People with small kitchens often have a narrow gap between the fridge and the counter, and nowhere to keep a rice cooker, a toaster and the daily crockery. They need a slim white kitchen storage cabinet for that gap. The toaster or kettle is used on top. The cooker is stored in an open space below and cooks without steaming anything above it. Crockery is kept closed off from dust; the user wants a hint of what is inside, but not a view of the clutter. One person must be able to move the loaded cabinet out to clean behind it, without lifting, and it must then stay put. It lives with steam, splashes and daily wiping. It is sold flat and put together at home with a screwdriver.

The maker is a furniture works with sheet and solid-wood machining, edge finishing, lacquering, upholstery and light metalwork. Its regular suppliers cover hardware, glass, castings, mouldings, metal sections and electrical goods.

| Need | Target or limit |
|---|---|
| Yearly volume | 3,000 |
| Gap, with cord | 450 wide, 450 deep |
| Height of top surface | 1,400 mm at most |
| Cooker | 300 wide, 270 deep, 300 high, 4 kg full |
| Cooker in use | wholly in front of everything above it |
| Crockery | plates to 270 mm; three levels or more; 600 mm of height in all; 4 kg a level |
| Load on top | 8 kg |
| Stability, cooker in use, crockery space empty | restoring moment 1.3 times overturning, crockery space open or shut |
| Hand force to reach cooker or crockery | 30 N at most |
| Opening of the crockery space | 90 degrees or more, if hinged |
| Mains | 100 V; two appliances, 1,300 W together |
| Longest packed piece | 900 mm |
| Mass | 25 kg at most |
| Factory cost, packed | 12,000 yen |

**Design reasoning**

**What the loads come to**

I add about a quarter to the brief's loads: 100 N on the top, and 50 N on the cooker's shelf and on each crockery level. With four levels, the full cabinet is about 24.5 + 10 + 5 + 20, or 60 kg. The hard case is stability: a full cooker hanging out in front of an empty cabinet.

**Cooker above, crockery below**

Putting the cooker low would bring its lid down to knee height and lift the crockery's weight. I put it in an open bay above the cupboard. A fixed shelf fails: a 300 mm cooker in a 340 mm bay leaves 40 mm for lid and steam. So the shelf pulls out.

The heights add up from the floor: casters 62, base 22, cupboard 741, deck 18, upper sides 405 and top 22, or 1,270 mm. One-piece sides would be 759 + 405 = 1,164 mm long, too long for the carton. I split them at the deck's upper face. The longest packed piece is then the door, 771 mm with its pull.

**How far the shelf must travel**

The shelf has 300 mm of clear depth between its front and a rear lip. The top reaches 20 mm in front of the sides. A travel of 330 mm puts even the back of the clear depth 10 mm ahead of the top. An ordinary 300 mm full-extension runner would leave a cooker that touches the lip 20 mm under the top. I buy 300 mm overtravel ball runners, rated 20 kg a pair.

Each runner takes 13 mm of the 360 mm between the sides, which leaves a shelf 334 mm wide. Shelf and load weigh about 62 N, or 31 N a side, centred 320 mm ahead of the middle of the runner's three screws. The front screw then carries about 54 N in shear. A rubber nose in each runner keeps the shelf shut.

**Keeping it on its wheels**

Feet would mean lifting, and fixed wheels would let the cabinet roll straight out but not turn aside. I use four swivel casters with 50 mm wheels, the front two braked. By the usual rule for casters, which counts on three of the four, the full 60 kg puts 20 kg on each, against a rating of 25 kg. If an uneven floor leaves the cabinet rocking on two opposite corners, each takes about 30 kg, which is too much. Casters rated for at least 30 kg must replace these, and that case still needs a test.

The front swivels sit 21 mm behind the sides' front edges, which brings their plates within 2 mm of the edge. With a trail of 16 mm the wheels touch the floor between 5 and 37 mm back. At 37 mm, the worst case, the 5 kg load in the middle of its room overturns with 49 N x 0.217 m = 10.6 N·m.

The back panel helps here. At 9 mm thick it weighs 1.4 kg and restores 1.4 x 9.81 x 0.31 = 4.3 N·m. A 3 mm back would save 0.9 kg and give up 2.8 N·m. I choose stability over mass.

A child who hangs on the open shelf would still pull the cabinet over, so a strap ties the upper rear rail to the wall. Two screws hold it under a steel plate. It turns up behind the top to a wall hook about 30 mm above it, where it is unhooked by hand before the cabinet is rolled out. A child of 25 kg adds 245 N x 0.382 m = 94 N·m, and the lean of about 3 degrees that draws the strap tight adds some 10 more. With a lever of 0.57 m the strap then pulls with about 180 N. I buy one rated 500 N, because a child may also jump.

**Boards set by their fittings**

Sag does not set the thickness. A crockery shelf 357 mm wide and 15 mm thick sags about 0.1 mm under 50 N, taking 4,000 N/mm² for light plywood. The fittings set it: hinge cups and cam locks need bores 12 mm deep, and 15 mm leaves 3 mm under them. A 12 mm board would be bored through.

I use plywood because many screws go into board edges, and the edges live with steam. It is a light one, of about 0.55 kg a litre. At 0.65 the cabinet would weigh about 28 kg, 3 more than the brief allows. Sides, fronts and shelves are 15 mm, deck and rear rails 18, top and base 22. Boards are sawn from sheet with a white film on its faces, edged with 1 mm PVC wherever an edge shows, then grooved and bored on a router. Each is sawn 1 mm short for every edging. The rear rails and the shelf's lip are plain strips drilled in a jig.

The back sits in 6 mm deep grooves and squares the cupboard. Two rear rails and a front rail square the open bay, and the gap between the rear rails lets the cord out.

**A door with a band of glass**

A window cut in one large panel wastes the cut-out and needs edging turned into four inside corners. With the cost limit in mind, I make the door from two plain panels with a frosted, tempered 5 mm pane between them. It shows a band of glass 226 mm high, across 378 of the door's 388 mm. The pane laps 35 mm behind each panel, in a rebate 6 mm deep, on foam tape squeezed from 1.5 to 1.0 mm. Eight screws hold it through nylon sleeves, 7 mm across in 9 mm holes, so no metal touches the glass.

Three bought self-closing cup hinges open to 100 degrees: two on the lower panel, one on the upper. The pull is an aluminium channel along the door's upper edge, with a 20 mm finger slot. It ends 6 mm below the shelf's front, so shelf and door can be open together. An extrusion needs only a cheap die at this volume, and one moulded cap fits both of its ends.

**Crockery levels**

Three loose shelves and the base give four levels. Each shelf rests on four pins and can move 32 mm up or down. Notches 4 mm deep drop over the pins, so the shelves stay in when the cabinet rolls.

**Power behind the cooker**

A bought twin outlet, 15 A at 100 V or 1,500 W, stands upright on the right side of the bay. Its front edge is 6 mm behind the cooker's room.

**Putting it together**

The factory bands and bores the boards and builds the whole door against stops. After that:

1. Screw the lower sides to the deck and the hinge plates to the left side, slide in the back and screw on the base and casters.
2. Join the upper sides with the rear rails; fit runners, outlet and strap.
3. Set this bay on the cupboard and turn its four cams. Add the front rail and then the top, with two cams each.
4. Join the pull-out shelf and screw it to its runners.
5. Fit pins and shelves, hang the door and cover the screw heads.
6. Roll the cabinet in, screw the hook into a wall stud behind the strap, 30 mm above the top and no higher, and hook the strap on. Where no stud stands there, first screw a batten across two studs to take the hook.

The cams at the foot of the bay sit 45 mm up, so that they clear the 35 mm high runners.

**Check against the brief**

- Gap: met. The top is 400 mm wide; brake pedals swung outward bring the floor width to about 415. Depth is 398 mm from pull to top, and about 420 with pedals forward and the cord behind.
- Height: met, 1,270 mm.
- Cooker's room: met, 334 x 300 x 340 mm. In use it stands at least 10 mm ahead of the top.
- Crockery: met. Four levels, shelves 357 x 330 mm, 741 mm in all or 696 without the shelves.
- Dust: missed. Fine dust can pass behind the door.
- View inside: to be tried, with crockery behind a sample of the frosted glass.
- Steam, splashes and wiping: not shown. The butt edges are bare, so the plywood's glue and the sealing of its joints must be specified, then tried in steam.
- Loads: met by calculation for the boards; the top sags under 0.1 mm at 100 N. Missed for the casters on an uneven floor, since two opposite ones alone would be over their rating; the stronger ones are to be tested.
- Stability: to be tested. I estimate 1.9 with the door shut and 1.35 with it open, at 5 kg, with the strap off and the wheels in their worst position. With the door open, 28.2 N·m restores against 20.9. The brief's 4 kg takes 2.1 off the 20.9, which gives 1.5.
- Hand force: to be tested. I estimate 20 N to free the shelf; the door's force is that of its bought hinges.
- Moving and staying put: to be tested. It rolls without lifting and has two brakes, but the push that 60 kg needs and the brakes' hold must be worked out first.
- Door: met, 100 degrees.
- Mains: met, 1,500 W.
- Packed length: met, 771 mm.
- Mass: to be tested, about 24.5 kg. The boards are about 35 litres at 0.55 kg, or 19.3 kg; the pane adds 1.4 and the edging, fittings and strap about 3.7, which makes 24.4. That is too close to call, so a cabinet with strap, brush strip and the stronger casters must be weighed.
- Cost: not costed. Prices for boards, glass, fittings, work and packing must be added up against the 12,000 yen before release. Stock sheet, standard fittings, the two-panel door and the single cap mould serve it.

**Weak spots to settle**

With the loaded shelf out and the strap off, I estimate that another 36 N on its front starts the cabinet over, and only 20 N with the door open. The maker must be asked whether a warning is enough here, or whether shelf and door need a catch for when the strap is off; no answer is in yet. The strap must be tested for a child hanging on the open shelf, together with its screws, the rail and the wall hook. The instructions must say: strap hooked on whenever the cabinet is in its place, 5 kg at most on the shelf whatever the runners are rated for, front wheels forward and braked, heavy things low, no leaning on shelf or door, and both shut while the strap is off. With shelf and door shut it stands to about 11 degrees empty, but only about 8.5 with the top and the cooker's shelf loaded.

The pane also ties the door's two panels together, so the door is only as stiff as that joint. Its insert nuts, with an estimated 200 N each from the squeezed tape, need a pull-out test. Screws hold less in light plywood. The runner's front screw presses on it with only 54 / (3.5 x 11.5) = 1.3 N/mm², but hinge screws and cam bolts need the pull-out test too.

The door has no seal, so fine dust can pass the 3 mm gap behind it. It needs a soft brush strip round the opening, light enough for the hinges to shut the door against it. That takes a trial, and the strip's section has to be worked out: the gap is only 1.5 mm behind the pull, the bumpers take 8 mm of the right side's 15 mm edge, and the door's hinged edge swings to within 1.5 mm of the left side.

**Still open to dust**

The brush strip is not yet in the model that follows. It holds up the release, and so do the stronger casters and the strap's test.

design.py (build123d, millimetres) builds the pieces and their assembly, and ends with product, the parts list, where each made piece names the folder of its shop programs. Its other words: bodies: what moves as one, the first standing still; joins: how the copies of a body hold; joints: a tree, each at 0 in the pose drawn; after: joints that move first; holds_by: the pair that keeps a setting, or hand, or load; stops: copies that meet at the end of a range; rolls: how it runs on the floor; cables: drawn only; order: each copy with the way it comes from, and how far; show: about six seconds of the product at work; along: threaded on before the wire is fixed; bends: pressed aside as the other moves; in_place: wound, tied or threaded where it sits; carries: the load of its use; yearly: how many are made in a year; spec: the ratings, loads, sizes and flows of such a product. Part 1 of 2:

FILE: design.py
"""Slim kitchen appliance cabinet: open bay with a pull-out shelf, glazed cupboard, four casters."""
from math import cos, hypot, radians, sin, tan

from build123d import *


board_t, rail_t, plate_t = 15, 18, 22  # sides and fronts; deck and rear rails; top and base
band_t, edge_r = 1, 0.8  # PVC edging, trimmed round; butt edges are bare

# Carcass: x from the middle, y from the sides' front edges, z from the floor
width, depth = 390, 360
top_w, top_d, top_front = 400, 395, 20
caster_h, lower_h, upper_h = 62, 759, 405
inner_x = width / 2 - board_t
side_x = inner_x + board_t / 2
lower_z = caster_h + plate_t
upper_z = lower_z + lower_h
deck_z = upper_z - rail_t / 2
top_z = upper_z + upper_h
front_rail_h, rear_rail_h = 38, 80
rear_rail_y = depth - rail_t / 2
back_t, back_y, groove_depth, back_play = 9, 349.5, 6, 0.8
groove_w = back_t + 0.5

# Fastenings
dowel_d, dowel_l, dowel_face, dowel_edge = 6, 30, 12, 19  # hole depths in a face and in an edge
cam_d, cam_depth, cam_reach, foot_cam_reach = 15, 12, 34, 45
bolt_hole, bolt_d, bolt_thread, bolt_pilot = 8, 5, 11, 3.5
bolt_head_d, bolt_head_seat, bolt_neck_d = 6.5, 2.5, 3.5
screw_d, screw_pilot, screw_clear = 4, 3, 4.5  # countersunk carcass screws
side_screw_l, base_screw_l, lip_screw_l = 40, 50, 25
pan_d, pan_l, pan_pilot, pan_clear, pan_depth = 3.5, 13, 2.5, 4, 12  # pan screws of the fittings
long_pan_l, long_pan_depth = 19, 18.5  # for the casters and the strap, and into the tray's edges
steel_t = 1.5  # sheet of the fittings
cover_d, cover_t = 16, 0.3
deck_screw_y, foot_cam_y, top_cam_y = (35, 163, 323), (23, 311), 167
rear_screw_z, rear_dowel_z = 56, 24  # from a rear rail's outer edge
base_screw_y, base_dowel_y = (60, 172, 284), (92, 252)
deck_dowel_y, foot_dowel_y, top_dowel_y = (67, 291), (87, 215), (67, 291)
front_cam_z, front_dowel_z = 27, 11  # below the top

# Adjustable shelves on pins in a 32 mm grid; heights from the base
shelf_w, shelf_y = 357, 13
shelf_d, notch_w, notch_reach, notch_depth = 330, 9, 6.5, 4
pin_d, pin_l, pin_depth, pin_grid, pin_y = 5, 16, 8, 32, (37, 309)
pin_z = (180, 404, 596)

# Side-mounted ball runners, 300 x 35, in a side space of 13 (they take 12.7 to 13.5); y from the outer member's front end
runner_l, runner_h, runner_t, runner_y, runner_z = 300, 35, 13, 2, 19.5
middle_l, middle_h, inner_l, inner_h, guide_l = 282, 26, 284, 17, 4
outer_toe, middle_back, middle_toe, inner_toe, bead_x, bead_h = 9.5, 2.5, 11.5, 5.5, 4.7, 9  # from the cabinet's side
ball_d, ball_pitch, outer_balls, inner_balls, runner_stop_l, lug_l = 3.6, 13, 10, 7, 6, 4
nose_l, nose_squeeze = 18, 0.25  # of the rubber buffer in the shut inner member, a side
middle_out, inner_out = 122, 188
stroke = 330  # the runners overtravel
outer_ball_y = [runner_y + runner_stop_l + stroke - inner_out - guide_l + ball_d / 2 + n * ball_pitch for n in range(outer_balls)]
inner_ball_y = [inner_l + runner_y - guide_l - inner_out - lug_l - ball_d / 2 - n * ball_pitch for n in range(inner_balls)]
outer_ball_x, outer_rows = outer_toe - 2.5, runner_h - 2 * steel_t - ball_d - 0.1
inner_ball_x, inner_rows = inner_toe + 2.5, inner_h + ball_d + 0.1
outer_screw_y, inner_screw_y = (50, 118, 246), (23, 155, 224)
access_y, access_l = (34, 102, 170, 238), 31  # slots in the middle member
spare_hole_y, lever_y = 138, 161  # in the inner member

# Pull-out shelf
tray_w, tray_d = 2 * (inner_x - runner_t), 318
tray_y, tray_z = -middle_out - inner_out, upper_z + runner_z
front_w, front_h, front_drop, lip_d = 388, 40, 22.5, 18
tray_cam_x, tray_dowel_x, lip_screw_x = (-96, 96), (-128, 128), (-128, 0, 128)

# Door
door_gap, door_z, low_panel_h, light_h, high_panel_h = 3, 63, 355, 226, 160
light_z = door_z + low_panel_h
high_panel_z = light_z + light_h
pull_z = high_panel_z + high_panel_h
pane_w, pane_t = 378, 5
tape_w, tape_t, tape_squeeze = 30, 1.5, 0.5  # the pane's bed; glass of 4.8 to 5.2 squeezes it 0.3 to 0.7
rebate_depth = pane_t + tape_t - tape_squeeze
pane_lap, pane_room, pane_r, pane_hole_d, pane_screw_z, pane_screw_x = 35, 1, 3.5, 9, 18, (-150, -50, 50, 150)
machine_d, machine_pitch, pane_screw_l = 4, 0.7, 12  # M4 screws of the pane and the hinge arms
insert_d, insert_l, insert_pilot = 7, 6, 5.5  # M4 screw-in insert nuts, threaded outside over their whole length
pull_d, pull_h, pull_wall, pull_lip, pull_r, cap_t = 21, 30, 1.5, 5, 2.5, 3
pull_l = front_w - 2 * cap_t
bumper_d, bumper_z = 8, (110, 770)  # one on each panel, as high as the door's gap
pull_leg, pull_screw_z, pull_screw_x, plug_l, plug_play = 20, 11, (-128, 0, 128), 6, 0.15

# Full-overlay cup hinges on the left: 35 mm cup, 45/9.5 screws, plate screws 32 apart on the 37 line
hinge_z, door_angle = (140, 340, 750), 100
cup_d, cup_depth, cup_edge, cup_screws, cup_screw_back = 35, 12, 3, 45, 9.5
mount_y, mount_screws, mount_adjust, mount_h, mount_ends = 37, 32, 2, 4, (20, 62)
arm_w, arm_top, arm_screw_y, arm_screw_l = 10, 13.5, 54, 8
cup_x = -front_w / 2 + cup_edge + cup_d / 2
pivot_x, pivot_y, eye_r, pivot_d = -inner_x - 8, -door_gap - 9, 1.8, 2

# Swivel casters with 50 mm wheels
wheel_d, wheel_w, trail, fork_w, crown_d, flare_z, crown_z, axle_d = 50, 20, 16, 26, 40, 39, 56, 6
caster_x, caster_y, rear_swivel, pedal_tilt = 156, (21, 313), -36, 35
caster_plate, caster_holes, kingpin_d = (70, 38), (58, 22), 8
hub_d, hub_play, ramp_r, ramp_h, pip_h = 14, 0.1, 8.5, 0.7, 0.5  # the side brake

# Twin outlet, upright on the right upper side, behind the appliance's room, with flat-blade sockets of 6.3 x 1.5 at 12.7 centres
outlet_l, outlet_h, outlet_t, outlet_screws, outlet_y, outlet_z = 76, 40, 22, 90, 326, 170
blade_w, blade_t, blade_pitch, cord_d = 6.3, 1.5, 12.7, 6

# Safety strap on the upper rear rail; its eye goes over a hook on the wall, above the top
strap_w, strap_t, strap_l, strap_plate_l, strap_screws, strap_eye_d, strap_eye_end = 25, 1.5, 175, 36, 20, 12, 14

X, Y, Z = Vector(1, 0, 0), Vector(0, 1, 0), Vector(0, 0, 1)
LEFT, RIGHT = HANDS = -1, 1
ON_FACE = (Align.CENTER, Align.CENTER, Align.MIN)


def both(size):
    """The two ends of a centred size."""
    return -size / 2, size / 2


def facing(points, out):
    """A place at each point, with its z pointing out of the face."""
    return [Plane(point, z_dir=out).location for point in points]


def block(x, y, z, mode=Mode.ADD):
    """A box between two limits on each axis."""
    with Locations(Vector(sum(x), sum(y), sum(z)) / 2):
        Box(*[abs(b - a) for a, b in (x, y, z)], mode=mode)


def core(start, end):
    """The limits of a board's plywood between two edgings."""
    return start + band_t, end - band_t


def turned(*outline, mode=Mode.ADD):
    """A solid of revolution about z, from (radius, z) points."""
    with BuildSketch(Plane.XZ) as half:
        Polygon((0, outline[0][1]), *outline, (0, outline[-1][1]), align=None)
    revolve(half.sketch, Axis.Z, mode=mode)


def holes(points, out, d, deep):
    with Locations(*facing(points, out)):
        Hole(d / 2, deep)


def screw_holes(points, out, deep):
    with Locations(*facing(points, out)):
        CounterSinkHole(screw_clear / 2, screw_d, deep, counter_sink_angle=90)


def cam_holes(points, out, edge, reach):
    """Cam bores in a face, each with its bolt hole from the edge that lies reach away."""
    holes(points, out, cam_d, cam_depth)
    holes([Vector(p) + edge * reach - out * board_t / 2 for p in points], edge, bolt_hole, reach)


# ---- Carcass

def make_base():
    with BuildPart() as base:
        block(core(*both(width)), core(0, depth), (0, plate_t))
        with BuildSketch(Plane.XY.offset(plate_t)), Locations((0, back_y)):
            SlotCenterToCenter(2 * (inner_x + groove_depth), groove_w)
        extrude(amount=-groove_depth, mode=Mode.SUBTRACT)
        holes([(h * side_x, y, plate_t) for h in HANDS for y in base_dowel_y], Z, dowel_d, dowel_face)
        screw_holes([(h * side_x, y, 0) for h in HANDS for y in base_screw_y], -Z, plate_t)
        holes([(x, y, 0) for x, y in caster_screws], -Z, pan_pilot, long_pan_depth)
    return base.part


def make_lower_side(hand):
    """The inner face lies on x = 0."""
    out, middle, deck_at = X * hand, hand * board_t / 2, deck_z - lower_z
    with BuildPart() as side:
        block((0, hand * board_t), core(0, depth), (0, lower_h))
        block((0, hand * groove_depth), (back_y - groove_w / 2, back_y + groove_w / 2), (0, lower_h), Mode.SUBTRACT)
        holes([(0, y, z + n * pin_grid) for y in pin_y for z in pin_z for n in (-1, 0, 1)], -out, pin_d, pin_depth)
        holes([(0, y, deck_at) for y in deck_dowel_y], -out, dowel_d, dowel_face)
        screw_holes([(hand * board_t, y, deck_at) for y in deck_screw_y], out, board_t)
        holes([(middle, y, 0) for y in base_dowel_y], -Z, dowel_d, dowel_edge)
        holes([(middle, y, 0) for y in base_screw_y], -Z, screw_pilot, base_screw_l - plate_t + 1)
        holes([(middle, y, lower_h) for y in foot_dowel_y], Z, dowel_d, dowel_face)
        holes([(middle, y, lower_h) for y in foot_cam_y], Z, bolt_pilot, bolt_thread + 1)
        if hand == LEFT:
            holes([(0, mount_y, z + dz - lower_z) for z in hinge_z for dz in both(mount_screws)], X, pan_pilot, pan_depth)
    return side.part


def make_deck():
    with BuildPart() as deck:
        block((-inner_x, inner_x), core(0, depth), (0, rail_t))
        block((-inner_x, inner_x), (back_y - groove_w / 2, back_y + groove_w / 2), (0, groove_depth), Mode.SUBTRACT)
        for h in HANDS:
            holes([(h * inner_x, y, rail_t / 2) for y in deck_dowel_y], X * h, dowel_d, dowel_edge)
            holes([(h * inner_x, y, rail_t / 2) for y in deck_screw_y], X * h, screw_pilot, side_screw_l - board_t + 1)
    return deck.part


def make_back():
    with BuildPart() as back:
        Box(2 * (inner_x + groove_depth) - back_play, back_t, lower_h - rail_t + 2 * groove_depth - back_play, align=ON_FACE)
    return back.part


def make_shelf():
    with BuildPart() as shelf:
        block(both(shelf_w), (band_t, shelf_d), (0, board_t))
        with BuildSketch(), Locations(*[(x, y - shelf_y) for x in both(shelf_w) for y in pin_y]):
            SlotCenterToCenter(2 * notch_reach, notch_w)
        extrude(amount=notch_depth, mode=Mode.SUBTRACT)
    return shelf.part


def make_upper_side(hand):
    """The inner face lies on x = 0."""
    out, middle = X * hand, hand * board_t / 2
    with BuildPart() as side:
        block((0, hand * board_t), core(0, depth), (0, upper_h))
        cam_holes([(0, y, foot_cam_reach) for y in foot_cam_y], -out, -Z, foot_cam_reach)
        cam_holes([(0, top_cam_y, upper_h - cam_reach)], -out, Z, cam_reach)
        cam_holes([(0, cam_reach, upper_h - front_cam_z)], -out, -Y, cam_reach)
        holes([(middle, y, 0) for y in foot_dowel_y], -Z, dowel_d, dowel_edge)
        holes([(middle, y, upper_h) for y in top_dowel_y], Z, dowel_d, dowel_edge)
        holes([(middle, 0, upper_h - front_dowel_z)], -Y, dowel_d, dowel_edge)
        holes([(0, rear_rail_y, z) for z in (rear_dowel_z, upper_h - rear_dowel_z)], -out, dowel_d, dowel_face)
        screw_holes([(hand * board_t, rear_rail_y, z) for z in (rear_screw_z, upper_h - rear_screw_z)], out, board_t)
        holes([(0, runner_y + y, runner_z) for y in outer_screw_y], -out, pan_pilot, pan_depth)
        if hand == RIGHT:
            holes([(0, outlet_y, outlet_z + dz) for dz in both(outlet_screws)], -X, pan_pilot, pan_depth)
    return side.part


def make_rear_rail():
    with BuildPart() as rail:
        block((-inner_x, inner_x), both(rail_t), (0, rear_rail_h - band_t))
        for h in HANDS:
            holes([(h * inner_x, 0, rear_dowel_z)], X * h, dowel_d, dowel_edge)
            holes([(h * inner_x, 0, rear_screw_z)], X * h, screw_pilot, side_screw_l - board_t + 1)
        # for the strap; one rail fits both places, and the lower one's pair stays empty
        holes([(0, rail_t / 2, rear_rail_h / 2 + dz) for dz in both(strap_screws)], Y, pan_pilot, long_pan_l - strap_t - steel_t + 1)
    return rail.part


def make_front_rail():
    with BuildPart() as rail:
        block(core(*both(width)), (-board_t, 0), core(-front_rail_h, 0))
        holes([(h * side_x, 0, -front_dowel_z) for h in HANDS], Y, dowel_d, dowel_face)
        holes([(h * side_x, 0, -front_cam_z) for h in HANDS], Y, bolt_pilot, bolt_thread + 1)
    return rail.part


def make_top():
    with BuildPart() as top:
        block(core(*both(top_w)), core(-top_front, top_d - top_front), (0, plate_t))
        holes([(h * side_x, y, 0) for h in HANDS for y in top_dowel_y], -Z, dowel_d, dowel_face)
        holes([(h * side_x, top_cam_y, 0) for h in HANDS], -Z, bolt_pilot, bolt_thread + 1)
    return top.part


# ---- Pull-out shelf

def make_tray():
    with BuildPart() as tray:
        block(core(*both(tray_w)), (0, tray_d - band_t), both(board_t))
        cam_holes([(x, cam_reach, -board_t / 2) for x in tray_cam_x], -Z, -Y, cam_reach)
        holes([(x, 0, 0) for x in tray_dowel_x], -Y, dowel_d, dowel_edge)
        screw_holes([(x, tray_d - lip_d / 2, -board_t / 2) for x in lip_screw_x], -Z, board_t)
        for h in HANDS:
            holes([(h * tray_w / 2, runner_y + y, 0) for y in inner_screw_y], X * h, pan_pilot, long_pan_depth)
    return tray.part


def make_tray_front():
    with BuildPart() as front:
        block(core(*both(front_w)), (-board_t, 0), core(-front_drop, front_h - front_drop))
        holes([(x, 0, 0) for x in tray_dowel_x], Y, dowel_d, dowel_face)
        holes([(x, 0, 0) for x in tray_cam_x], Y, bolt_pilot, bolt_thread + 1)
    return front.part


def make_tray_lip():
    with BuildPart() as lip:
        block(core(*both(tray_w)), core(*both(lip_d)), (0, board_t))
        holes([(x, 0, 0) for x in lip_screw_x], -Z, screw_pilot, lip_screw_l - board_t + 1)
    return lip.part


# ---- Door: the back of each piece lies on y = 0

def pane_rebate(pane_edge):
    with BuildSketch(Plane.XZ) as outline, Locations((0, pane_edge)):
        RectangleRounded(pane_w + 2 * pane_room, 2 * (pane_lap + pane_room), pane_r + pane_room)
    extrude(outline.sketch, amount=rebate_depth, mode=Mode.SUBTRACT)


def make_door_panel(foot, height, pane_edge):
    """A panel with its hinge cups, and the pane's rebate along the edge at height pane_edge."""
    inward = -1 if pane_edge else 1
    cups = [z - foot for z in hinge_z if foot < z < foot + height]
    with BuildPart() as panel:
        block(core(*both(front_w)), (-board_t, 0), core(0, height))
        pane_rebate(pane_edge)
        holes([(x, 0, pane_edge + inward * pane_screw_z) for x in pane_screw_x], Y, insert_pilot, rebate_depth + insert_l)
        holes([(cup_x, 0, z) for z in cups], Y, cup_d, cup_depth)
        holes([(cup_x + cup_screw_back, 0, z + dz) for z in cups for dz in both(cup_screws)], Y, pan_pilot, pan_depth)
        if foot + height == pull_z:
            holes([(x, 0, height - pull_screw_z) for x in pull_screw_x], Y, pan_pilot, pan_depth)
    return panel.part


def make_lower_door_panel():
    return make_door_panel(door_z, low_panel_h, low_panel_h)


def make_upper_door_panel():
    return make_door_panel(high_panel_z, high_panel_h, 0)


def make_pane():
    with BuildPart() as pane:
        with BuildSketch(Plane.XZ), Locations((0, light_h / 2)):
            RectangleRounded(pane_w, light_h + 2 * pane_lap, pane_r)
        extrude(amount=pane_t)
        holes([(x, 0, z) for x in pane_screw_x for z in (-pane_screw_z, light_h + pane_screw_z)], Y, pane_hole_d, pane_t)
    return pane.part


def make_glazing_tape():
    """Sticks to the rebate's floor and to the pane; drawn at its free thickness."""
    with BuildPart() as tape:
        block(both(pane_w - 2 * pane_r), (-rebate_depth, tape_t - rebate_depth), both(tape_w))
        holes([(x, 0, 0) for x in pane_screw_x], Y, pane_hole_d, rebate_depth)
    return tape.part


def pull_section():
    """A lipped channel with a leg that reaches down behind the door; its back lies on y = 0."""
    with BuildSketch() as section:
        with Locations((-pull_d / 2, pull_h / 2)):
            Rectangle(pull_d, pull_h)
            fillet(vertices().group_by(Axis.X)[0], pull_r)
            RectangleRounded(pull_d - 2 * pull_wall, pull_h - 2 * pull_wall, pull_r - pull_wall, mode=Mode.SUBTRACT)
        with Locations((-pull_d, pull_h / 2)):
            Rectangle(2 * pull_r, pull_h - 2 * pull_lip, mode=Mode.SUBTRACT)
        Rectangle(pull_wall, pull_leg, align=Align.MAX)
        tips = [v for v in vertices() if round(v.Y, 2) in (-pull_leg, pull_lip, pull_h - pull_lip)]
        fillet([*tips, vertices().group_by(Axis.X)[-1].sort_by(Axis.Y)[-1]], 0.5)
    return section.sketch


def make_pull():
    with BuildPart() as pull:
        with BuildSketch(Plane.YZ):
            add(pull_section())
        extrude(amount=pull_l / 2, both=True)
        holes([(x, 0, -pull_screw_z) for x in pull_screw_x], Y, pan_clear, pull_wall)
    return pull.part


def make_pull_cap():
    """One cap fits both ends: a plate that ends flush with the door's back, and a U-shaped plug that is glued into the channel."""
    plug_d, plug_h = (size - 2 * (pull_wall + plug_play) for size in (pull_d, pull_h))
    with BuildPart() as cap:
        with BuildSketch(), Locations((-pull_wall / 2, 0)):
            RectangleRounded(pull_d - pull_wall, pull_h, pull_r)
        extrude(amount=cap_t)
        fillet(faces().sort_by(Axis.Z)[-1].edges(), 1.5)
        with BuildSketch():  # the plug
            RectangleRounded(plug_d, plug_h, pull_r - pull_wall + 0.2)
            with Locations((-pull_wall, 0)):
                RectangleRounded(plug_d, plug_h - 2 * pull_wall, 0.8, mode=Mode.SUBTRACT)
        extrude(amount=-plug_l, taper=0.7)
    return cap.part


# ---- Bought: edging off the roll, glued on and trimmed flush

def make_straight_edging(length, thickness, bores=()):
    """Runs along x, with its outer face on z = 0; bores are (x, diameter)."""
    with BuildPart() as strip:
        block(both(length), both(thickness), (-band_t, 0))
        fillet(edges().filter_by(Axis.X).group_by(Axis.Z)[-1], edge_r)
        for x, d in bores:
            holes([(x, 0, 0)], Z, d, band_t)
    return strip.part


def wrap(x, y, z, through):
    """Edging all round a board of these finished sizes."""
    block(x, y, z)
    fillet(edges().filter_by(through, reverse=True), edge_r)
    block(*[size if axis == through else core(*size) for axis, size in zip((Axis.X, Axis.Y, Axis.Z), (x, y, z))], Mode.SUBTRACT)


def make_flat_edging(w, d, t):
    with BuildPart() as ring:
        wrap(both(w), (0, d), (0, t), Axis.Z)
    return ring.part


def make_front_edging(w, h, pane_edge=None):
    with BuildPart() as ring:
        wrap(both(w), (-board_t, 0), (0, h), Axis.Y)
        if pane_edge is not None:
            pane_rebate(pane_edge)
    return ring.part


def make_tray_edging():
    with BuildPart() as edging:
        wrap(both(tray_w), (-band_t, tray_d), both(board_t), Axis.Z)
        split(bisect_by=Plane.XZ, keep=Keep.BOTTOM)
        holes([(0, runner_y + y, 0) for y in inner_screw_y], X, pan_clear, tray_w)
    return edging.part


# ---- Bought: runners. The cabinet's side lies on x = 0, the shelf on x = runner_t

def channel(back, toes, height, length):
    """A rolled channel from x = back to x = toes, running along y."""
    with BuildSketch(Plane.XZ) as section:
        with Locations((toes, 0)):
            RectangleRounded(2 * abs(toes - back), height, steel_t + 1)
            RectangleRounded(2 * (abs(toes - back) - steel_t), height - 2 * steel_t, 1, mode=Mode.SUBTRACT)
        with Locations(((back + toes) / 2, 0)):
            Rectangle(abs(toes - back), height, mode=Mode.INTERSECT)
    extrude(section.sketch, amount=length, dir=Y)


def make_runner_outer():
    with BuildPart() as outer:
        channel(0, outer_toe, runner_h, runner_l)
        block((0, middle_toe), (runner_l - steel_t, runner_l), both(12))  # a tab, folded over the buffer
        block((middle_toe - steel_t, middle_toe), (runner_l - 8, runner_l), both(12))
        holes([(0, y, 0) for y in outer_screw_y], X, pan_clear, steel_t)
        add([make_runner_buffer(), make_runner_stop()], mode=Mode.SUBTRACT)
    return outer.part

def make_runner_stop():
    """Plugs the outer ball tracks at the front."""
    with BuildPart() as stop:
        block((steel_t, outer_toe), (0, runner_stop_l), both(runner_h - 2 * steel_t))
        fillet(edges().filter_by(Axis.Y).group_by(Axis.X)[0], 1)
        block((middle_back - 0.3, outer_toe), (0, runner_stop_l), both(middle_h + 0.6), Mode.SUBTRACT)
        block((0, steel_t), (2, runner_stop_l), both(bead_h))  # keyed into the outer member's web
    return stop.part


def make_runner_buffer():
    """Stops the middle member; its nose is squeezed in the inner one, and keeps the shelf shut with about 20 N a pair."""
    front, top, nose = guide_l - runner_y + middle_l, middle_toe - steel_t, inner_h / 2 - steel_t + nose_squeeze
    with BuildPart() as buffer:
        block((steel_t, top), (front, runner_l - steel_t), both(inner_h))
        block((0, steel_t), (front + 3, front + 11), both(8))  # keyed into the outer member's web
        with BuildSketch(Plane.YZ.offset(top)), Locations((front, 0)):
            Polygon((0, nose), (6 - nose_l, nose), (-nose_l, nose - 2), (-nose_l, 2 - nose), (6 - nose_l, -nose), (0, -nose), align=None)
        extrude(amount=inner_toe + 1 - top, dir=X)
    return buffer.part


def make_runner_guide():
    """The collar on the middle member's nose, latched in a window of its web."""
    web, tongue, latch_y = bead_x + steel_t, bead_x + 2 * steel_t, 12
    with BuildPart() as guide:
        block((middle_back, middle_toe), (-guide_l, 0), both(middle_h))
        block((bead_x, middle_toe), (-guide_l, 0), both(inner_h + 0.4), Mode.SUBTRACT)
        block((bead_x, tongue), (-guide_l, 0), both(bead_h))
        block((web, tongue), (0, latch_y), both(bead_h))
        block((middle_back, web), (latch_y / 2, latch_y), both(bead_h))
        block((middle_back, middle_back + steel_t), (latch_y - 4, latch_y), both(2 * bead_h))
    return guide.part

def make_runner_middle():
    with BuildPart() as middle:
        channel(middle_back, middle_toe, middle_h, middle_l)
        block((middle_back, bead_x + steel_t), (0, middle_l), both(bead_h + 2 * steel_t))  # a bead clears the screw heads
        block((middle_back, bead_x), (0, middle_l), both(bead_h), Mode.SUBTRACT)
        with BuildSketch(Plane.YZ), Locations(*[(y, 0) for y in access_y]):
            SlotOverall(access_l, bead_h - 1)
        extrude(amount=runner_t, mode=Mode.SUBTRACT)
        add(make_runner_guide(), mode=Mode.SUBTRACT)
        with Locations(*[(outer_ball_x, y, z) for y in outer_ball_y for z in both(outer_rows)],
                       *[(inner_ball_x, y, z) for y in inner_ball_y for z in both(inner_rows)]):
            Sphere(ball_d / 2)
    return middle.part


def make_runner_cage(x, ball_y, end):
    """A strip that spaces one row of balls, and runs on to the member's end."""
    with BuildPart() as cage:
        block((x - 3, x + 1.5), (ball_y[0], end), both(2))
        holes([(x, y, 0) for y in ball_y], Z, ball_d, 2)
    return cage.part


def make_runner_inner():
    with BuildPart() as inner:
        channel(runner_t, inner_toe, inner_h, inner_l)
        with Locations(*[(inner_ball_x, inner_l - lug_l / 2, z) for z in both(inner_h + 1)]):
            Box(3, lug_l, 3)  # lugs that meet the balls, and take the middle member along
        holes([(runner_t, y, 0) for y in (*inner_screw_y, spare_hole_y)], X, pan_clear, steel_t)
        add(make_runner_lever(), mode=Mode.SUBTRACT)
    return inner.part


def make_runner_lever():
    with BuildPart() as lever:
        with BuildSketch(Plane.YZ.offset(runner_t - steel_t)), Locations((lever_y, 0)):
            Polygon((0, -1), (14, -2), (14, -6), (46, -6), (46, 6), (14, 6), (14, 2), (0, 1), align=None)
        extrude(amount=-3.2)
        block((runner_t - steel_t, runner_t), (lever_y + 20, lever_y + 40), both(6))  # keyed into the inner member's web
    return lever.part


# ---- Bought: hinges. Plate and arm have the side's inner face on x = 0

def make_hinge_plate():
    with BuildPart() as plate:
        with BuildSketch(Plane.YZ), Locations((mount_y, 0)):
            SlotCenterToCenter(mount_screws, 12, rotation=90)
            with GridLocations(0, mount_screws, 1, 2):  # slots set the door's height
                SlotCenterToCenter(2 * mount_adjust, pan_clear, rotation=90, mode=Mode.SUBTRACT)
        extrude(amount=steel_t)
        block((0, mount_h), mount_ends, both(arm_w + 4))
        block((mount_h, arm_top - steel_t), mount_ends, both(arm_w - 2 * steel_t))
        holes([(arm_top, arm_screw_y, 0)], X, machine_d, arm_top)
    return plate.part


def make_hinge_arm():
    u, v = pivot_x + inner_x, pivot_y
    floor, turn = v - 2, radians(door_angle - 90)  # clear of the cup's floor, so that the shut door lies on its bumpers
    shoulder = (u + eye_r * sin(turn), v + eye_r * cos(turn))  # the cup's wall meets this slope when the door is open
    with BuildPart() as arm:
        with BuildSketch():
            Polygon((u + 2, floor), (arm_top, floor), (arm_top, mount_ends[1]), (mount_h, mount_ends[1]),
                    (mount_h, shoulder[1] - (mount_h - shoulder[0]) * tan(turn)), shoulder, (u, v - eye_r), align=None)
            with Locations((u, v)):
                Circle(eye_r)
                Circle(pivot_d / 2 + 0.03, mode=Mode.SUBTRACT)
        extrude(amount=arm_w / 2, both=True)
        block((mount_h, arm_top - steel_t), mount_ends, both(arm_w - 2 * steel_t), Mode.SUBTRACT)
        block((mount_h, arm_top), (arm_screw_y - 3, mount_ends[1]), both(machine_d + 0.3), Mode.SUBTRACT)  # slides under the clamp screw
    return arm.part


def make_hinge_cup():
    """Its origin is the middle of the bore, on the door's back."""
    u, v = pivot_x - cup_x, pivot_y + door_gap
    with BuildPart() as cup:
        with BuildSketch(Plane.XZ):
            Circle(cup_d / 2 - 0.25)
        extrude(amount=cup_depth - 0.1)
        with BuildSketch(Plane.XZ), Locations((cup_screw_back, 0)):
            RectangleRounded(20, cup_screws + 14, 6)
        extrude(amount=-steel_t)
        block((u - eye_r - 0.02, 13), (v - 2.3, steel_t), both(arm_w + 0.3), Mode.SUBTRACT)
        block((u + 6, 11), (v - 2.3, steel_t), both(20), Mode.SUBTRACT)
        with Locations((u, v)):
            Cylinder(pivot_d / 2, arm_w + 1)
        holes([(cup_screw_back, steel_t, z) for z in both(cup_screws)], Y, pan_clear, steel_t)
    return cup.part


# ---- Bought: casters. Plate and fork stand about the swivel axis, wheel and pedal about the axle

def make_caster_plate():
    with BuildPart() as plate:
        with BuildSketch(Plane.XY.offset(caster_h)):
            RectangleRounded(*caster_plate, 5)
            with GridLocations(*caster_holes, 2, 2):
                Circle(pan_clear / 2, mode=Mode.SUBTRACT)
        extrude(amount=-steel_t)
        under = crown_z - steel_t - 0.1
        turned((kingpin_d, under - steel_t), (kingpin_d, under), (kingpin_d / 2, under), (kingpin_d / 2, crown_z),
               (crown_d / 2 - 3, crown_z), (crown_d / 2 - 3, caster_h))  # kingpin and ball race
    return plate.part


def make_caster_fork(braked):
    with BuildPart() as fork:
        for wall, mode in (0, Mode.ADD), (steel_t, Mode.SUBTRACT):  # flat legs that flare into the crown
            block(both(fork_w - 2 * wall), (-trail - 7 - wall, 15 + wall), (0, crown_z - wall), mode)
            turned((fork_w / 2 - 1 - wall, flare_z), (crown_d / 2 - wall, crown_z - 4), (crown_d / 2 - wall, crown_z - wall), mode=mode)
        with BuildSketch(Plane.YZ):
            with Locations((-trail, wheel_d / 2)):
                Circle(6.5)
            Polygon((-trail - 6.5, wheel_d / 2), (-trail + 4.6, wheel_d / 2 - 4.5), (crown_d / 2 - 12, flare_z - 2), (crown_d / 2, crown_z - 4),
                    (crown_d / 2, crown_z), (-trail - 3, crown_z), align=None)
        extrude(amount=crown_d, both=True, mode=Mode.INTERSECT)
        holes([(0, 0, crown_z)], Z, kingpin_d + 0.1, steel_t)
        with Locations(Plane((0, -trail, wheel_d / 2), z_dir=X)):  # the riveted axle
            near, far = -fork_w / 2, fork_w / 2 + braked * (pip_h + ramp_h + steel_t)
            with Locations((0, 0, near)):
                Cylinder(axle_d / 2, far - near, align=ON_FACE)
            with Locations(Location((0, 0, near), (180, 0, 0)), (0, 0, far)):
                Cone(0.75 * axle_d, axle_d / 2, 2, align=ON_FACE)
        if braked:
            with Locations(Plane((fork_w / 2, -trail, wheel_d / 2 + ramp_r), z_dir=X)):
                Cone(2, 1.5, pip_h, align=ON_FACE)
            with Locations(*facing([(x, -trail, wheel_d / 2) for x in both(fork_w - 2 * steel_t - hub_play)], X)):
                Cylinder(axle_d, hub_play)
    return fork.part


def make_caster_wheel():
    with BuildPart() as wheel:
        Cylinder(wheel_d / 2, wheel_w, rotation=(0, 90, 0))
        fillet(edges().filter_by(GeomType.CIRCLE), 3)
        with BuildSketch(Plane.YZ.offset(wheel_w / 2)):
            Circle(wheel_d / 2 - 6)
            Circle(hub_d / 2, mode=Mode.SUBTRACT)
            with PolarLocations(0, 3, angular_range=180):  # ribs
                Rectangle(1.5, wheel_d, mode=Mode.SUBTRACT)
        recess = extrude(amount=-4, mode=Mode.SUBTRACT)
        mirror(recess, Plane.YZ, mode=Mode.SUBTRACT)
        Cylinder(hub_d / 2, fork_w - 2 * (steel_t + hub_play), rotation=(0, 90, 0))
        holes([(0, 0, 0)], X, axle_d + 0.1, fork_w)
    return wheel.part


def make_caster_pedal():
    """A rocker with a tread at each end, and a ramp toward the fork that ends in a flat."""
    with BuildPart() as pedal:
        with BuildSketch(Plane.YZ):
            Circle(12)
            Polygon((-7, -8), (7, -8), (32, 0), (32, 3), (-32, 3), (-32, 0), align=None)
            Circle(axle_d / 2 + 0.05, mode=Mode.SUBTRACT)
        extrude(amount=steel_t)
        with BuildSketch(Plane.XY.offset(3)) as treads:
            with Locations((9, -22), (9, 22)):
                Rectangle(18, 20)
            fillet([v for v in treads.vertices() if v.X > 1], 8)
        extrude(amount=-steel_t)
        with BuildSketch(Plane.XY.offset(ramp_r - 3.5)):
            Polygon((0, -7), (0, 3), (-ramp_h, -3), (-ramp_h, -7), align=None)
        extrude(amount=4.5)
        with BuildSketch(Plane.YZ.offset(steel_t)), GridLocations(0, 2 * ramp_r, 1, 2):  # pressed ribs
            SlotOverall(6, 3, rotation=90)
        extrude(amount=0.8, taper=30)
    return pedal.part


# ---- Bought: outlet and small hardware

def make_outlet():
    with BuildPart() as outlet:
        with BuildSketch():
            RectangleRounded(outlet_l, outlet_h, 5)
        extrude(amount=outlet_t)
        fillet(faces().sort_by(Axis.Z)[-1].edges(), 2)
        with BuildSketch():
            SlotCenterToCenter(outlet_screws, 14)
        extrude(amount=steel_t)
        holes([(x, 0, 0) for x in both(outlet_screws)], Z, pan_clear, steel_t)
        with BuildSketch(Plane.XY.offset(outlet_t)), GridLocations(32, 0, 2, 1), GridLocations(blade_pitch, 0, 2, 1):
            Rectangle(blade_t + 0.7, blade_w + 0.7)
        extrude(amount=-18, mode=Mode.SUBTRACT)
        with Locations((0, 12, outlet_t)):  # the breaker's reset button
            Cylinder(3, 1.5, align=ON_FACE)
    return outlet.part


def make_strap():
    """Drawn unhooked, hanging from its plate; in use it turns up behind the top."""
    end = strap_plate_l / 2 - strap_l
    with BuildPart() as strap:
        block(both(strap_w), (0, strap_t), (end, strap_plate_l / 2))
        holes([(0, strap_t, z) for z in both(strap_screws)], Y, pan_clear, strap_t)
        holes([(0, strap_t, end + strap_eye_end)], Y, strap_eye_d, strap_t)
    return strap.part


def make_strap_plate():
    with BuildPart() as plate:
        block(both(strap_w), (0, steel_t), both(strap_plate_l))
        holes([(0, steel_t, z) for z in both(strap_screws)], Y, pan_clear, steel_t)
    return plate.part


def make_plug():
    with BuildPart() as plug:
        block(both(24), (0, 30), (0, 14))
        fillet(edges(), 3)
        with Locations(*[(x, 38, 7) for x in both(blade_pitch)]):
            Box(blade_t, 17, blade_w)
    return plug.part


def cross_recess(z, across, deep):
    with Locations((0, 0, z)), PolarLocations(0, 2, angular_range=180):
        Box(across, across / 5, 2 * deep, mode=Mode.SUBTRACT)


def make_cam():
    """The bolt comes from +x. The cam drops over its head, and half a turn draws it in."""
    neck = (-board_t / 2 - bolt_neck_d / 2 - 0.1, -board_t / 2 + bolt_neck_d / 2 + 0.1)
    offset = 1
    with BuildPart() as cam:
        with BuildSketch():
            Circle(cam_d / 2 - 0.15)
        extrude(amount=-cam_depth)
        with BuildSketch(Plane.XY.offset(-cam_depth)), Locations((-offset, 0)):
            Circle(hypot(bolt_head_seat + offset, bolt_head_d / 2))
        extrude(amount=8, mode=Mode.SUBTRACT)
        block(both(cam_d), (-cam_d, bolt_neck_d / 2 + 0.1), neck, Mode.SUBTRACT)
        block((-cam_d, 0), both(bolt_neck_d + 0.2), (-cam_depth, neck[1]), Mode.SUBTRACT)
        cross_recess(0, 8, 3)
    return cam.part


def make_cam_bolt(reach):
    shank, neck, seat = bolt_hole / 2 - 0.25, reach - cam_d / 2 - 0.5, reach - bolt_head_seat
    with BuildPart() as bolt:
        turned((bolt_d / 2, -bolt_thread), (bolt_d / 2, 0), (shank, 0), (shank, neck), (bolt_neck_d / 2, neck),
               (bolt_neck_d / 2, seat), (bolt_head_d / 2, seat), (bolt_head_d / 2, seat + 3))
        cross_recess(seat + 3, 4, 2)
    return bolt.part


def make_wood_screw(length):
    r = screw_d / 2
    with BuildPart() as screw:
        turned((0.15, -length), (r, -length + 1.2 * screw_d), (r, -r), (screw_d, 0))
        cross_recess(0, 4, 1.5)
    return screw.part


def make_pan_screw(length):
    with BuildPart() as screw:
        turned((0.35, -length), (pan_d / 2, -length + 2.8), (pan_d / 2, 0), (3.3, 0), (3.3, 1.7), (2.25, 2.9))
        cross_recess(2.9, 3.6, 1.8)
    return screw.part


def make_machine_screw(length):
    with BuildPart() as screw:
        turned((machine_d / 2, -length), (machine_d / 2, 0), (4, 0), (4, 1.9), (2.8, 3.1))
        cross_recess(3.1, 4.4, 2)
    return screw.part


def make_insert():
    with BuildPart() as insert:
        turned((insert_d / 2, -insert_l), (insert_d / 2, 0))
        Hole(machine_d / 2)
    return insert.part


def make_sleeve():
    """Its flange presses the glass into the tape; then its foot meets the insert nut, so that the screw cannot overload nut or glass."""
    with BuildPart() as sleeve:
        turned((pane_hole_d / 2 - pane_room, -rebate_depth), (pane_hole_d / 2 - pane_room, 0), (8, 0), (8, steel_t))
        Hole(machine_d / 2 + 0.15)
    return sleeve.part


def make_dowel():
    with BuildPart() as dowel:
        with Locations((0, 0, 0.5 - dowel_face)):
            Cylinder(dowel_d / 2, dowel_l, align=ON_FACE)
        chamfer(edges().filter_by(GeomType.CIRCLE), 0.5)
    return dowel.part


def make_shelf_pin():
    """Its shank is 0.1 tight in the side, its collar lies against the shelf's edge, and the shelf's notch rests on its flat."""
    r, collar = (pin_d + 0.1) / 2, 1
    with BuildPart() as pin:
        turned((r - 0.4, 0.5 - pin_depth), (r, 1.5 - pin_depth), (r, 0), (4, 0), (4, pin_l - pin_depth))
        block(both(10), (pin_d / 2, 5), (collar, pin_l), Mode.SUBTRACT)
    return pin.part


def make_bumper():
    with BuildPart() as bumper:
        turned((bumper_d / 2 - 0.65, -door_gap), (bumper_d / 2, 0))
    return bumper.part


def make_cover():
    with BuildPart() as cover:
        Cylinder(cover_d / 2, cover_t, align=ON_FACE)
    return cover.part


# ---- Places

casters = [(h * caster_x, y) for y in caster_y for h in HANDS]  # front left, front right, rear left, rear right
caster_screws = [(x + dx, y + dy) for x, y in casters for dx in both(caster_holes[0]) for dy in both(caster_holes[1])]
forks = [Pos(*at) * Rot(Z=turn) for at, turn in zip(casters, (0, 0, 0, rear_swivel))]
axles = [fork * Pos(0, -trail, wheel_d / 2) for fork in forks]
runners = [Pos(h * inner_x, runner_y, tray_z) * Rot(Y=90 + 90 * h) for h in HANDS]
middles = [runner * Pos(Y=guide_l - runner_y - middle_out) for runner in runners]
inners = [runner * Pos(Y=tray_y) for runner in runners]


def on_sides(x, spots, way):
    """Places at each (y, z), left side first; way is a vector, or 1 for outward and -1 for inward."""
    return [place for h in HANDS for place in facing([(h * x, y, z) for y, z in spots], way if isinstance(way, Vector) else X * h * way)]


def aimed(points, out, along):
    """A place at each point, with its z pointing out of the face and its x along it."""
    return [Plane(point, x_dir=along, z_dir=out).location for point in points]


side_screws = on_sides(width / 2, [(y, deck_z) for y in deck_screw_y], 1) + on_sides(width / 2, [(rear_rail_y, upper_z + rear_screw_z), (rear_rail_y, top_z - rear_screw_z)], 1)
pane_rows = light_z - pane_screw_z, high_panel_z + pane_screw_z
pane_screws = facing([(x, -door_gap, z) for z in pane_rows for x in pane_screw_x], Y)
cams = [cam for h in HANDS for cam in aimed([(h * inner_x, y, upper_z + foot_cam_reach) for y in foot_cam_y], -X * h, -Z)]
cams += [cam for h in HANDS for cam in aimed([(h * inner_x, cam_reach, top_z - front_cam_z)], -X * h, -Y)]
cams += [cam for h in HANDS for cam in aimed([(h * inner_x, top_cam_y, top_z - cam_reach)], -X * h, Z)]
cams += aimed([(x, tray_y + cam_reach, tray_z - board_t / 2) for x in tray_cam_x], -Z, -Y)
plug_at = Pos(-60, depth + 130, 0)
shelves = [Pos(0, shelf_y, lower_z + z + pin_d / 2 - notch_depth) for z in pin_z]
rear_rails = [Pos(0, rear_rail_y, upper_z), Pos(0, rear_rail_y, top_z) * Rot(Y=180)]

if __name__ == "__main__":
    dowel, pin = make_dowel(), make_shelf_pin()
    cam, bolt, long_bolt = make_cam(), make_cam_bolt(cam_reach), make_cam_bolt(foot_cam_reach)
    side_screw, base_screw, lip_screw = make_wood_screw(side_screw_l), make_wood_screw(base_screw_l), make_wood_screw(lip_screw_l)
    pan, long_pan, cover = make_pan_screw(pan_l), make_pan_screw(long_pan_l), make_cover()
    insert, sleeve, pane_screw = make_insert(), make_sleeve(), make_machine_screw(pane_screw_l)
    shelf, rear_rail, cap = make_shelf(), make_rear_rail(), make_pull_cap()
    outer, stop, buffer = make_runner_outer(), make_runner_stop(), make_runner_buffer()
    middle, guide, inner, lever = make_runner_middle(), make_runner_guide(), make_runner_inner(), make_runner_lever()
    mount, arm, cup, arm_screw = make_hinge_plate(), make_hinge_arm(), make_hinge_cup(), make_machine_screw(arm_screw_l)
    plate, wheel, pedal = make_caster_plate(), make_caster_wheel(), make_caster_pedal()
    brake_fork, plain_fork = make_caster_fork(True), make_caster_fork(False)
    outer_cage, inner_cage = make_runner_cage(outer_ball_x, outer_ball_y, middle_l), make_runner_cage(inner_ball_x, inner_ball_y, 0)
    lower_edging, upper_edging = make_straight_edging(lower_h, board_t), make_straight_edging(upper_h, board_t)
    bored_edging = make_straight_edging(upper_h, board_t, [(upper_h / 2 - front_dowel_z, dowel_d), (upper_h / 2 - front_cam_z, bolt_hole)])
    rail_edging, shelf_edging = make_straight_edging(2 * inner_x, rail_t), make_straight_edging(shelf_w, board_t)
    tape, bumper, long_edges = make_glazing_tape(), make_bumper(), ((0, -Y), (depth, Y))
    cap_y, cap_z = pull_wall - door_gap - pull_d / 2, pull_z + pull_h / 2
    assembly = Compound(children=[
        Pos(Z=caster_h) * make_base(),  # Base-1
        Pos(-inner_x, 0, lower_z) * make_lower_side(LEFT),  # Left lower side-1
        Pos(inner_x, 0, lower_z) * make_lower_side(RIGHT),  # Right lower side-1
        Pos(Z=upper_z - rail_t) * make_deck(),  # Deck-1
        Pos(0, back_y, lower_z - groove_depth) * make_back(),  # Back-1
        *[place * shelf for place in shelves],  # Shelf
        Pos(-inner_x, 0, upper_z) * make_upper_side(LEFT),  # Left upper side-1
        Pos(inner_x, 0, upper_z) * make_upper_side(RIGHT),  # Right upper side-1
        *[place * rear_rail for place in rear_rails],  # Rear rail
        Pos(Z=top_z) * make_front_rail(),  # Front rail-1
        Pos(Z=top_z) * make_top(),  # Top-1
        Pos(0, tray_y, tray_z) * make_tray(),  # Tray-1
        Pos(0, tray_y, tray_z) * make_tray_front(),  # Tray front-1
        Pos(0, tray_y + tray_d - lip_d / 2, tray_z + board_t / 2) * make_tray_lip(),  # Tray lip-1
        Pos(0, -door_gap, door_z) * make_lower_door_panel(),  # Lower door panel-1
        Pos(0, -door_gap, high_panel_z) * make_upper_door_panel(),  # Upper door panel-1
        Pos(Z=caster_h) * make_flat_edging(width, depth, plate_t),  # Base edging-1
        *[place * lower_edging for h in HANDS for y, out in long_edges for place in aimed([(h * side_x, y, lower_z + lower_h / 2)], out, Z)],  # Lower side edging
        *[place * rail_edging for y, out in long_edges for place in aimed([(0, y, deck_z)], out, X)],  # Deck edging
        *[place * Pos(Z=board_t / 2) * Rot(X=90) * shelf_edging for place in shelves],  # Shelf edging
        *[place * bored_edging for place in aimed([(h * side_x, 0, top_z - upper_h / 2) for h in HANDS], -Y, Z)],  # Upper front edging
        *[place * upper_edging for place in aimed([(h * side_x, depth, top_z - upper_h / 2) for h in HANDS], Y, Z)],  # Upper rear edging
        *[place * Pos(Z=rear_rail_h) * rail_edging for place in rear_rails],  # Rear rail edging

        Pos(Z=top_z - front_rail_h) * make_front_edging(width, front_rail_h),  # Front rail edging-1
        Pos(0, -top_front, top_z) * make_flat_edging(top_w, top_d, plate_t),  # Top edging-1
        Pos(0, tray_y, tray_z) * make_tray_edging(),  # Tray edging-1
        Pos(0, tray_y, tray_z - front_drop) * make_front_edging(front_w, front_h),  # Tray front edging-1
        Pos(0, tray_y + tray_d - lip_d, tray_z + board_t / 2) * make_flat_edging(tray_w, lip_d, board_t),  # Tray lip edging-1
        Pos(0, -door_gap, door_z) * make_front_edging(front_w, low_panel_h, low_panel_h),  # Lower door panel edging-1
        Pos(0, -door_gap, high_panel_z) * make_front_edging(front_w, high_panel_h, 0),  # Upper door panel edging-1
        Pos(0, -door_gap, light_z) * make_pane(),  # Pane-1
        *[Pos(0, -door_gap, z) * tape for z in pane_rows],  # Glazing tape
        *[place * bumper for place in facing([(side_x, -door_gap, z) for z in bumper_z], -Y)],  # Bumper
        Pos(0, pull_wall - door_gap, pull_z) * make_pull(),  # Pull-1
        *[Plane((h * pull_l / 2, cap_y, cap_z), x_dir=Y, z_dir=X * h).location * cap for h in HANDS],  # Pull cap
        *[place * outer for place in runners],  # Runner outer
        *[place * stop for place in runners],  # Runner stop
        *[place * buffer for place in runners],  # Runner buffer
        *[place * middle for place in middles],  # Runner middle
        *[place * guide for place in middles],  # Runner guide
        *[place * Pos(Z=z) * outer_cage for place in middles for z in both(outer_rows)],  # Runner outer cage
        *[place * Pos(Z=z) * inner_cage for place in middles for z in both(inner_rows)],  # Runner inner cage
        *[place * inner for place in inners],  # Runner inner
        *[place * lever for place in inners],  # Runner lever
        *[Pos(-inner_x, 0, z) * mount for z in hinge_z],  # Hinge plate
        *[Pos(-inner_x, 0, z) * arm for z in hinge_z],  # Hinge arm
        *[Pos(cup_x, -door_gap, z) * cup for z in hinge_z],  # Hinge cup
        *[Pos(*at) * plate for at in casters[:2]],  # Front caster plate
        *[place * brake_fork for place in forks[:2]],  # Front caster fork
        *[place * wheel for place in axles[:2]],  # Front caster wheel

        *[place * Pos(X=fork_w / 2 + pip_h + ramp_h) * Rot(X=-pedal_tilt) * pedal for place in axles[:2]],  # Front caster pedal
        *[Pos(*at) * plate for at in casters[2:]],  # Rear caster plate
        *[place * plain_fork for place in forks[2:]],  # Rear caster fork
        *[place * wheel for place in axles[2:]],  # Rear caster wheel
        Plane((inner_x, outlet_y, upper_z + outlet_z), x_dir=Z, z_dir=-X).location * make_outlet(),  # Outlet-1
        Pos(0, depth, top_z - rear_rail_h / 2) * make_strap(),  # Strap-1
        Pos(0, depth + strap_t, top_z - rear_rail_h / 2) * make_strap_plate(),  # Strap plate-1
        plug_at * make_plug(),  # Plug-1
        *[Plane((h * inner_x, y, lower_z + z), x_dir=-Y * h, z_dir=-X * h).location * pin for z in pin_z for h in HANDS for y in pin_y],  # Shelf pin
        *[place * dowel for place in on_sides(inner_x, [(y, deck_z) for y in deck_dowel_y], -1)],  # Dowel
        *[place * dowel for place in on_sides(side_x, [(y, lower_z) for y in base_dowel_y], Z)],  # Dowel
        *[place * dowel for place in on_sides(side_x, [(y, upper_z) for y in foot_dowel_y], Z)],  # Dowel
        *[place * dowel for place in on_sides(inner_x, [(rear_rail_y, upper_z + rear_dowel_z), (rear_rail_y, top_z - rear_dowel_z)], -1)],  # Dowel
        *[place * dowel for place in on_sides(side_x, [(y, top_z) for y in top_dowel_y], -Z)],  # Dowel
        *[place * dowel for place in on_sides(side_x, [(0, top_z - front_dowel_z)], Y)],  # Dowel
        *[place * dowel for place in facing([(x, tray_y, tray_z) for x in tray_dowel_x], Y)],  # Dowel
        *[place * cam for place in cams],  # Cam
        *[place * long_bolt for place in on_sides(side_x, [(y, upper_z) for y in foot_cam_y], Z)],  # Long cam bolt
        *[place * bolt for place in on_sides(side_x, [(0, top_z - front_cam_z)], Y)],  # Cam bolt
        *[place * bolt for place in on_sides(side_x, [(top_cam_y, top_z)], -Z)],  # Cam bolt
        *[place * bolt for place in facing([(x, tray_y, tray_z) for x in tray_cam_x], Y)],  # Cam bolt
        *[place * side_screw for place in side_screws],  # Side screw
        *[place * cover for place in side_screws],  # Screw cover
        *[place * base_screw for place in on_sides(side_x, [(y, caster_h) for y in base_screw_y], -Z)],  # Base screw
        *[place * lip_screw for place in facing([(x, tray_y + tray_d - lip_d / 2, tray_z - board_t / 2) for x in lip_screw_x], -Z)],  # Lip screw
        *[place * long_pan for place in facing([(x, y, caster_h - steel_t) for x, y in caster_screws], -Z)],  # Caster screw
        *[place * pan for place in on_sides(inner_x - steel_t, [(runner_y + y, tray_z) for y in outer_screw_y], -1)],  # Runner screw
        *[place * long_pan for place in on_sides(tray_w / 2 + steel_t, [(tray_y + runner_y + y, tray_z) for y in inner_screw_y], 1)],  # Tray screw
        *[place * pan for place in facing([(steel_t - inner_x, mount_y, z + dz) for z in hinge_z for dz in both(mount_screws)], X)],  # Plate screw
        *[place * pan for place in facing([(inner_x - steel_t, outlet_y, upper_z + outlet_z + dz) for dz in both(outlet_screws)], -X)],  # Outlet screw
        *[place * long_pan for place in facing([(0, depth + strap_t + steel_t, top_z - rear_rail_h / 2 + dz) for dz in both(strap_screws)], Y)],  # Strap screw
        *[place * arm_screw for place in facing([(arm_top - inner_x, arm_screw_y, z) for z in hinge_z], X)],  # Arm screw
        *[place * Pos(Z=-rebate_depth) * insert for place in pane_screws],  # Insert nut
        *[place * sleeve for place in pane_screws],  # Sleeve
        *[place * Pos(Z=steel_t) * pane_screw for place in pane_screws],  # Pane screw
        *[place * pan for place in facing([(x, pull_wall - door_gap, pull_z - pull_screw_z) for x in pull_screw_x], Y)],  # Door screw
        *[place * pan for place in facing([(cup_x + cup_screw_back, steel_t - door_gap, z + dz) for z in hinge_z for dz in both(cup_screws)], Y)],  # Door screw
    ])


def some(piece, start, last=None):
    """The names of a piece's copies, from start to last; with one number, of that many."""
    return [f"{piece}-{n}" for n in (range(start, last + 1) if last else range(1, start + 1))]


def edged(copies):
    """Boards come to the assembly with their edging on."""
    return ["@" * (copy in EDGING) + copy for copy in copies]


def first(copy):
    return {"put": edged([copy])}


def put(copies, way, travel=60):
    return {"put": edged(copies), "from": way, "travel": travel}


def from_sides(copies, way=1, travel=60):
    """Two steps: the first half of the copies on the left, the second on the right, from outside (1) or inside (-1)."""
    half = len(copies) // 2
    return [put(copies[:half], -X * way, travel), put(copies[half:], X * way, travel)]


def axis_of(place, way=Z):
    return {"at": place.position, "axis": (place * Pos(way)).position - place.position}


def lock(start, last, *further):
    """Each cam is dropped in and given half a turn."""
    return [{"put": [f"Cam-{n}"], "turn": {**axis_of(cams[n - 1]), "angle": 180}, "path": [axis_of(cams[n - 1])["axis"] * 30, *further]}
            for n in range(start, last + 1)]


def pairs(these, those, how):
    """Joins each of these to one of those, which share them out evenly."""
    return [[this, those[n * len(those) // len(these)], how] for n, this in enumerate(these)]


def unit(name, finish, material, **more):
    return {"bought": name, "finish": finish, "material": material, **more}


LOWER, UPPER = ["Left lower side-1", "Right lower side-1"], ["Left upper side-1", "Right upper side-1"]
BOARDS = ["Base", "Left lower side", "Right lower side", "Deck", "Back", "Shelf", "Left upper side", "Right upper side", "Rear rail",
          "Front rail", "Top", "Tray", "Tray front", "Tray lip", "Lower door panel", "Upper door panel"]
TRAY, PANELS = ["Tray-1", "Tray front-1", "Tray lip-1"], ["Lower door panel-1", "Upper door panel-1"]
EDGING = {
    **{board: [board.replace("-", " edging-")] for board in ("Base-1", "Front rail-1", "Top-1", *TRAY, *PANELS, *some("Shelf", 3), *some("Rear rail", 2))},
    **{side: some("Lower side edging", 2 * n - 1, 2 * n) for n, side in enumerate(LOWER, 1)},
    **{side: [f"Upper front edging-{n}", f"Upper rear edging-{n}"] for n, side in enumerate(UPPER, 1)},
    "Deck-1": some("Deck edging", 2),
}
RUNNER = "three-member overtravel ball runner 300 x 35, 330 travel, with hold-in, 20 kg a pair"
HINGE = "self-closing cup hinge 35 mm, full overlay, 100 degrees"
STRAP = "furniture safety strap 25 wide, 500 N, with steel plate, wall hook and wall screws"
BRAKED, PLAIN = "swivel plate caster 50 mm with side brake, 25 kg", "swivel plate caster 50 mm, 25 kg"
CASTERS = [("Front", 1), ("Front", 2), ("Rear", 1), ("Rear", 2)]
CAGES = {n: [f"Runner {row} cage-{k}" for row in ("outer", "inner") for k in (2 * n - 1, 2 * n)] for n in (1, 2)}
RUNNER_PARTS = {n: [f"Runner {part}-{n}" for part in ("outer", "stop", "buffer", "middle", "guide", "inner", "lever")] + CAGES[n] for n in (1, 2)}
STEEL, HEADED, CREAM = ("zinc steel", "steel DC01"), ("zinc steel", "cold-heading steel C10C"), ("#e6e2b0 plastic", "PP")
bolt_threads = [{"male": True, "d": bolt_d, "pitch": -2.2, "from": [0, 0, 0], "to": [0, 0, -bolt_thread]}]
cord_x, cord_z = inner_x - outlet_t / 2, upper_z + outlet_z

product = {
    "name": "Slim kitchen appliance cabinet",
    "yearly": 3000,
    "pieces": {
        **{name: {"folder": name.lower().replace(" ", "_"), "material": "plywood", "finish": "white paint"} for name in BOARDS},  # light plywood, about 0.55 kg a litre
        **{strip.split("-")[0]: unit("PVC edge band 1 mm with hot-melt back, off the roll", "white plastic", "PVC", flexible=True)
           for strips in EDGING.values() for strip in strips},
        "Pull": {"folder": "pull", "material": "aluminium 6063-T6", "finish": "aluminium"},
        "Pull cap": {"folder": "pull_cap", "material": "ABS", "finish": "#d2d2d6 plastic"},
        "Pane": unit(f"frosted tempered glass {pane_w} x {light_h + 2 * pane_lap} x {pane_t}, drilled, corners rounded", "#6e93a0 frosted glass", "glass"),
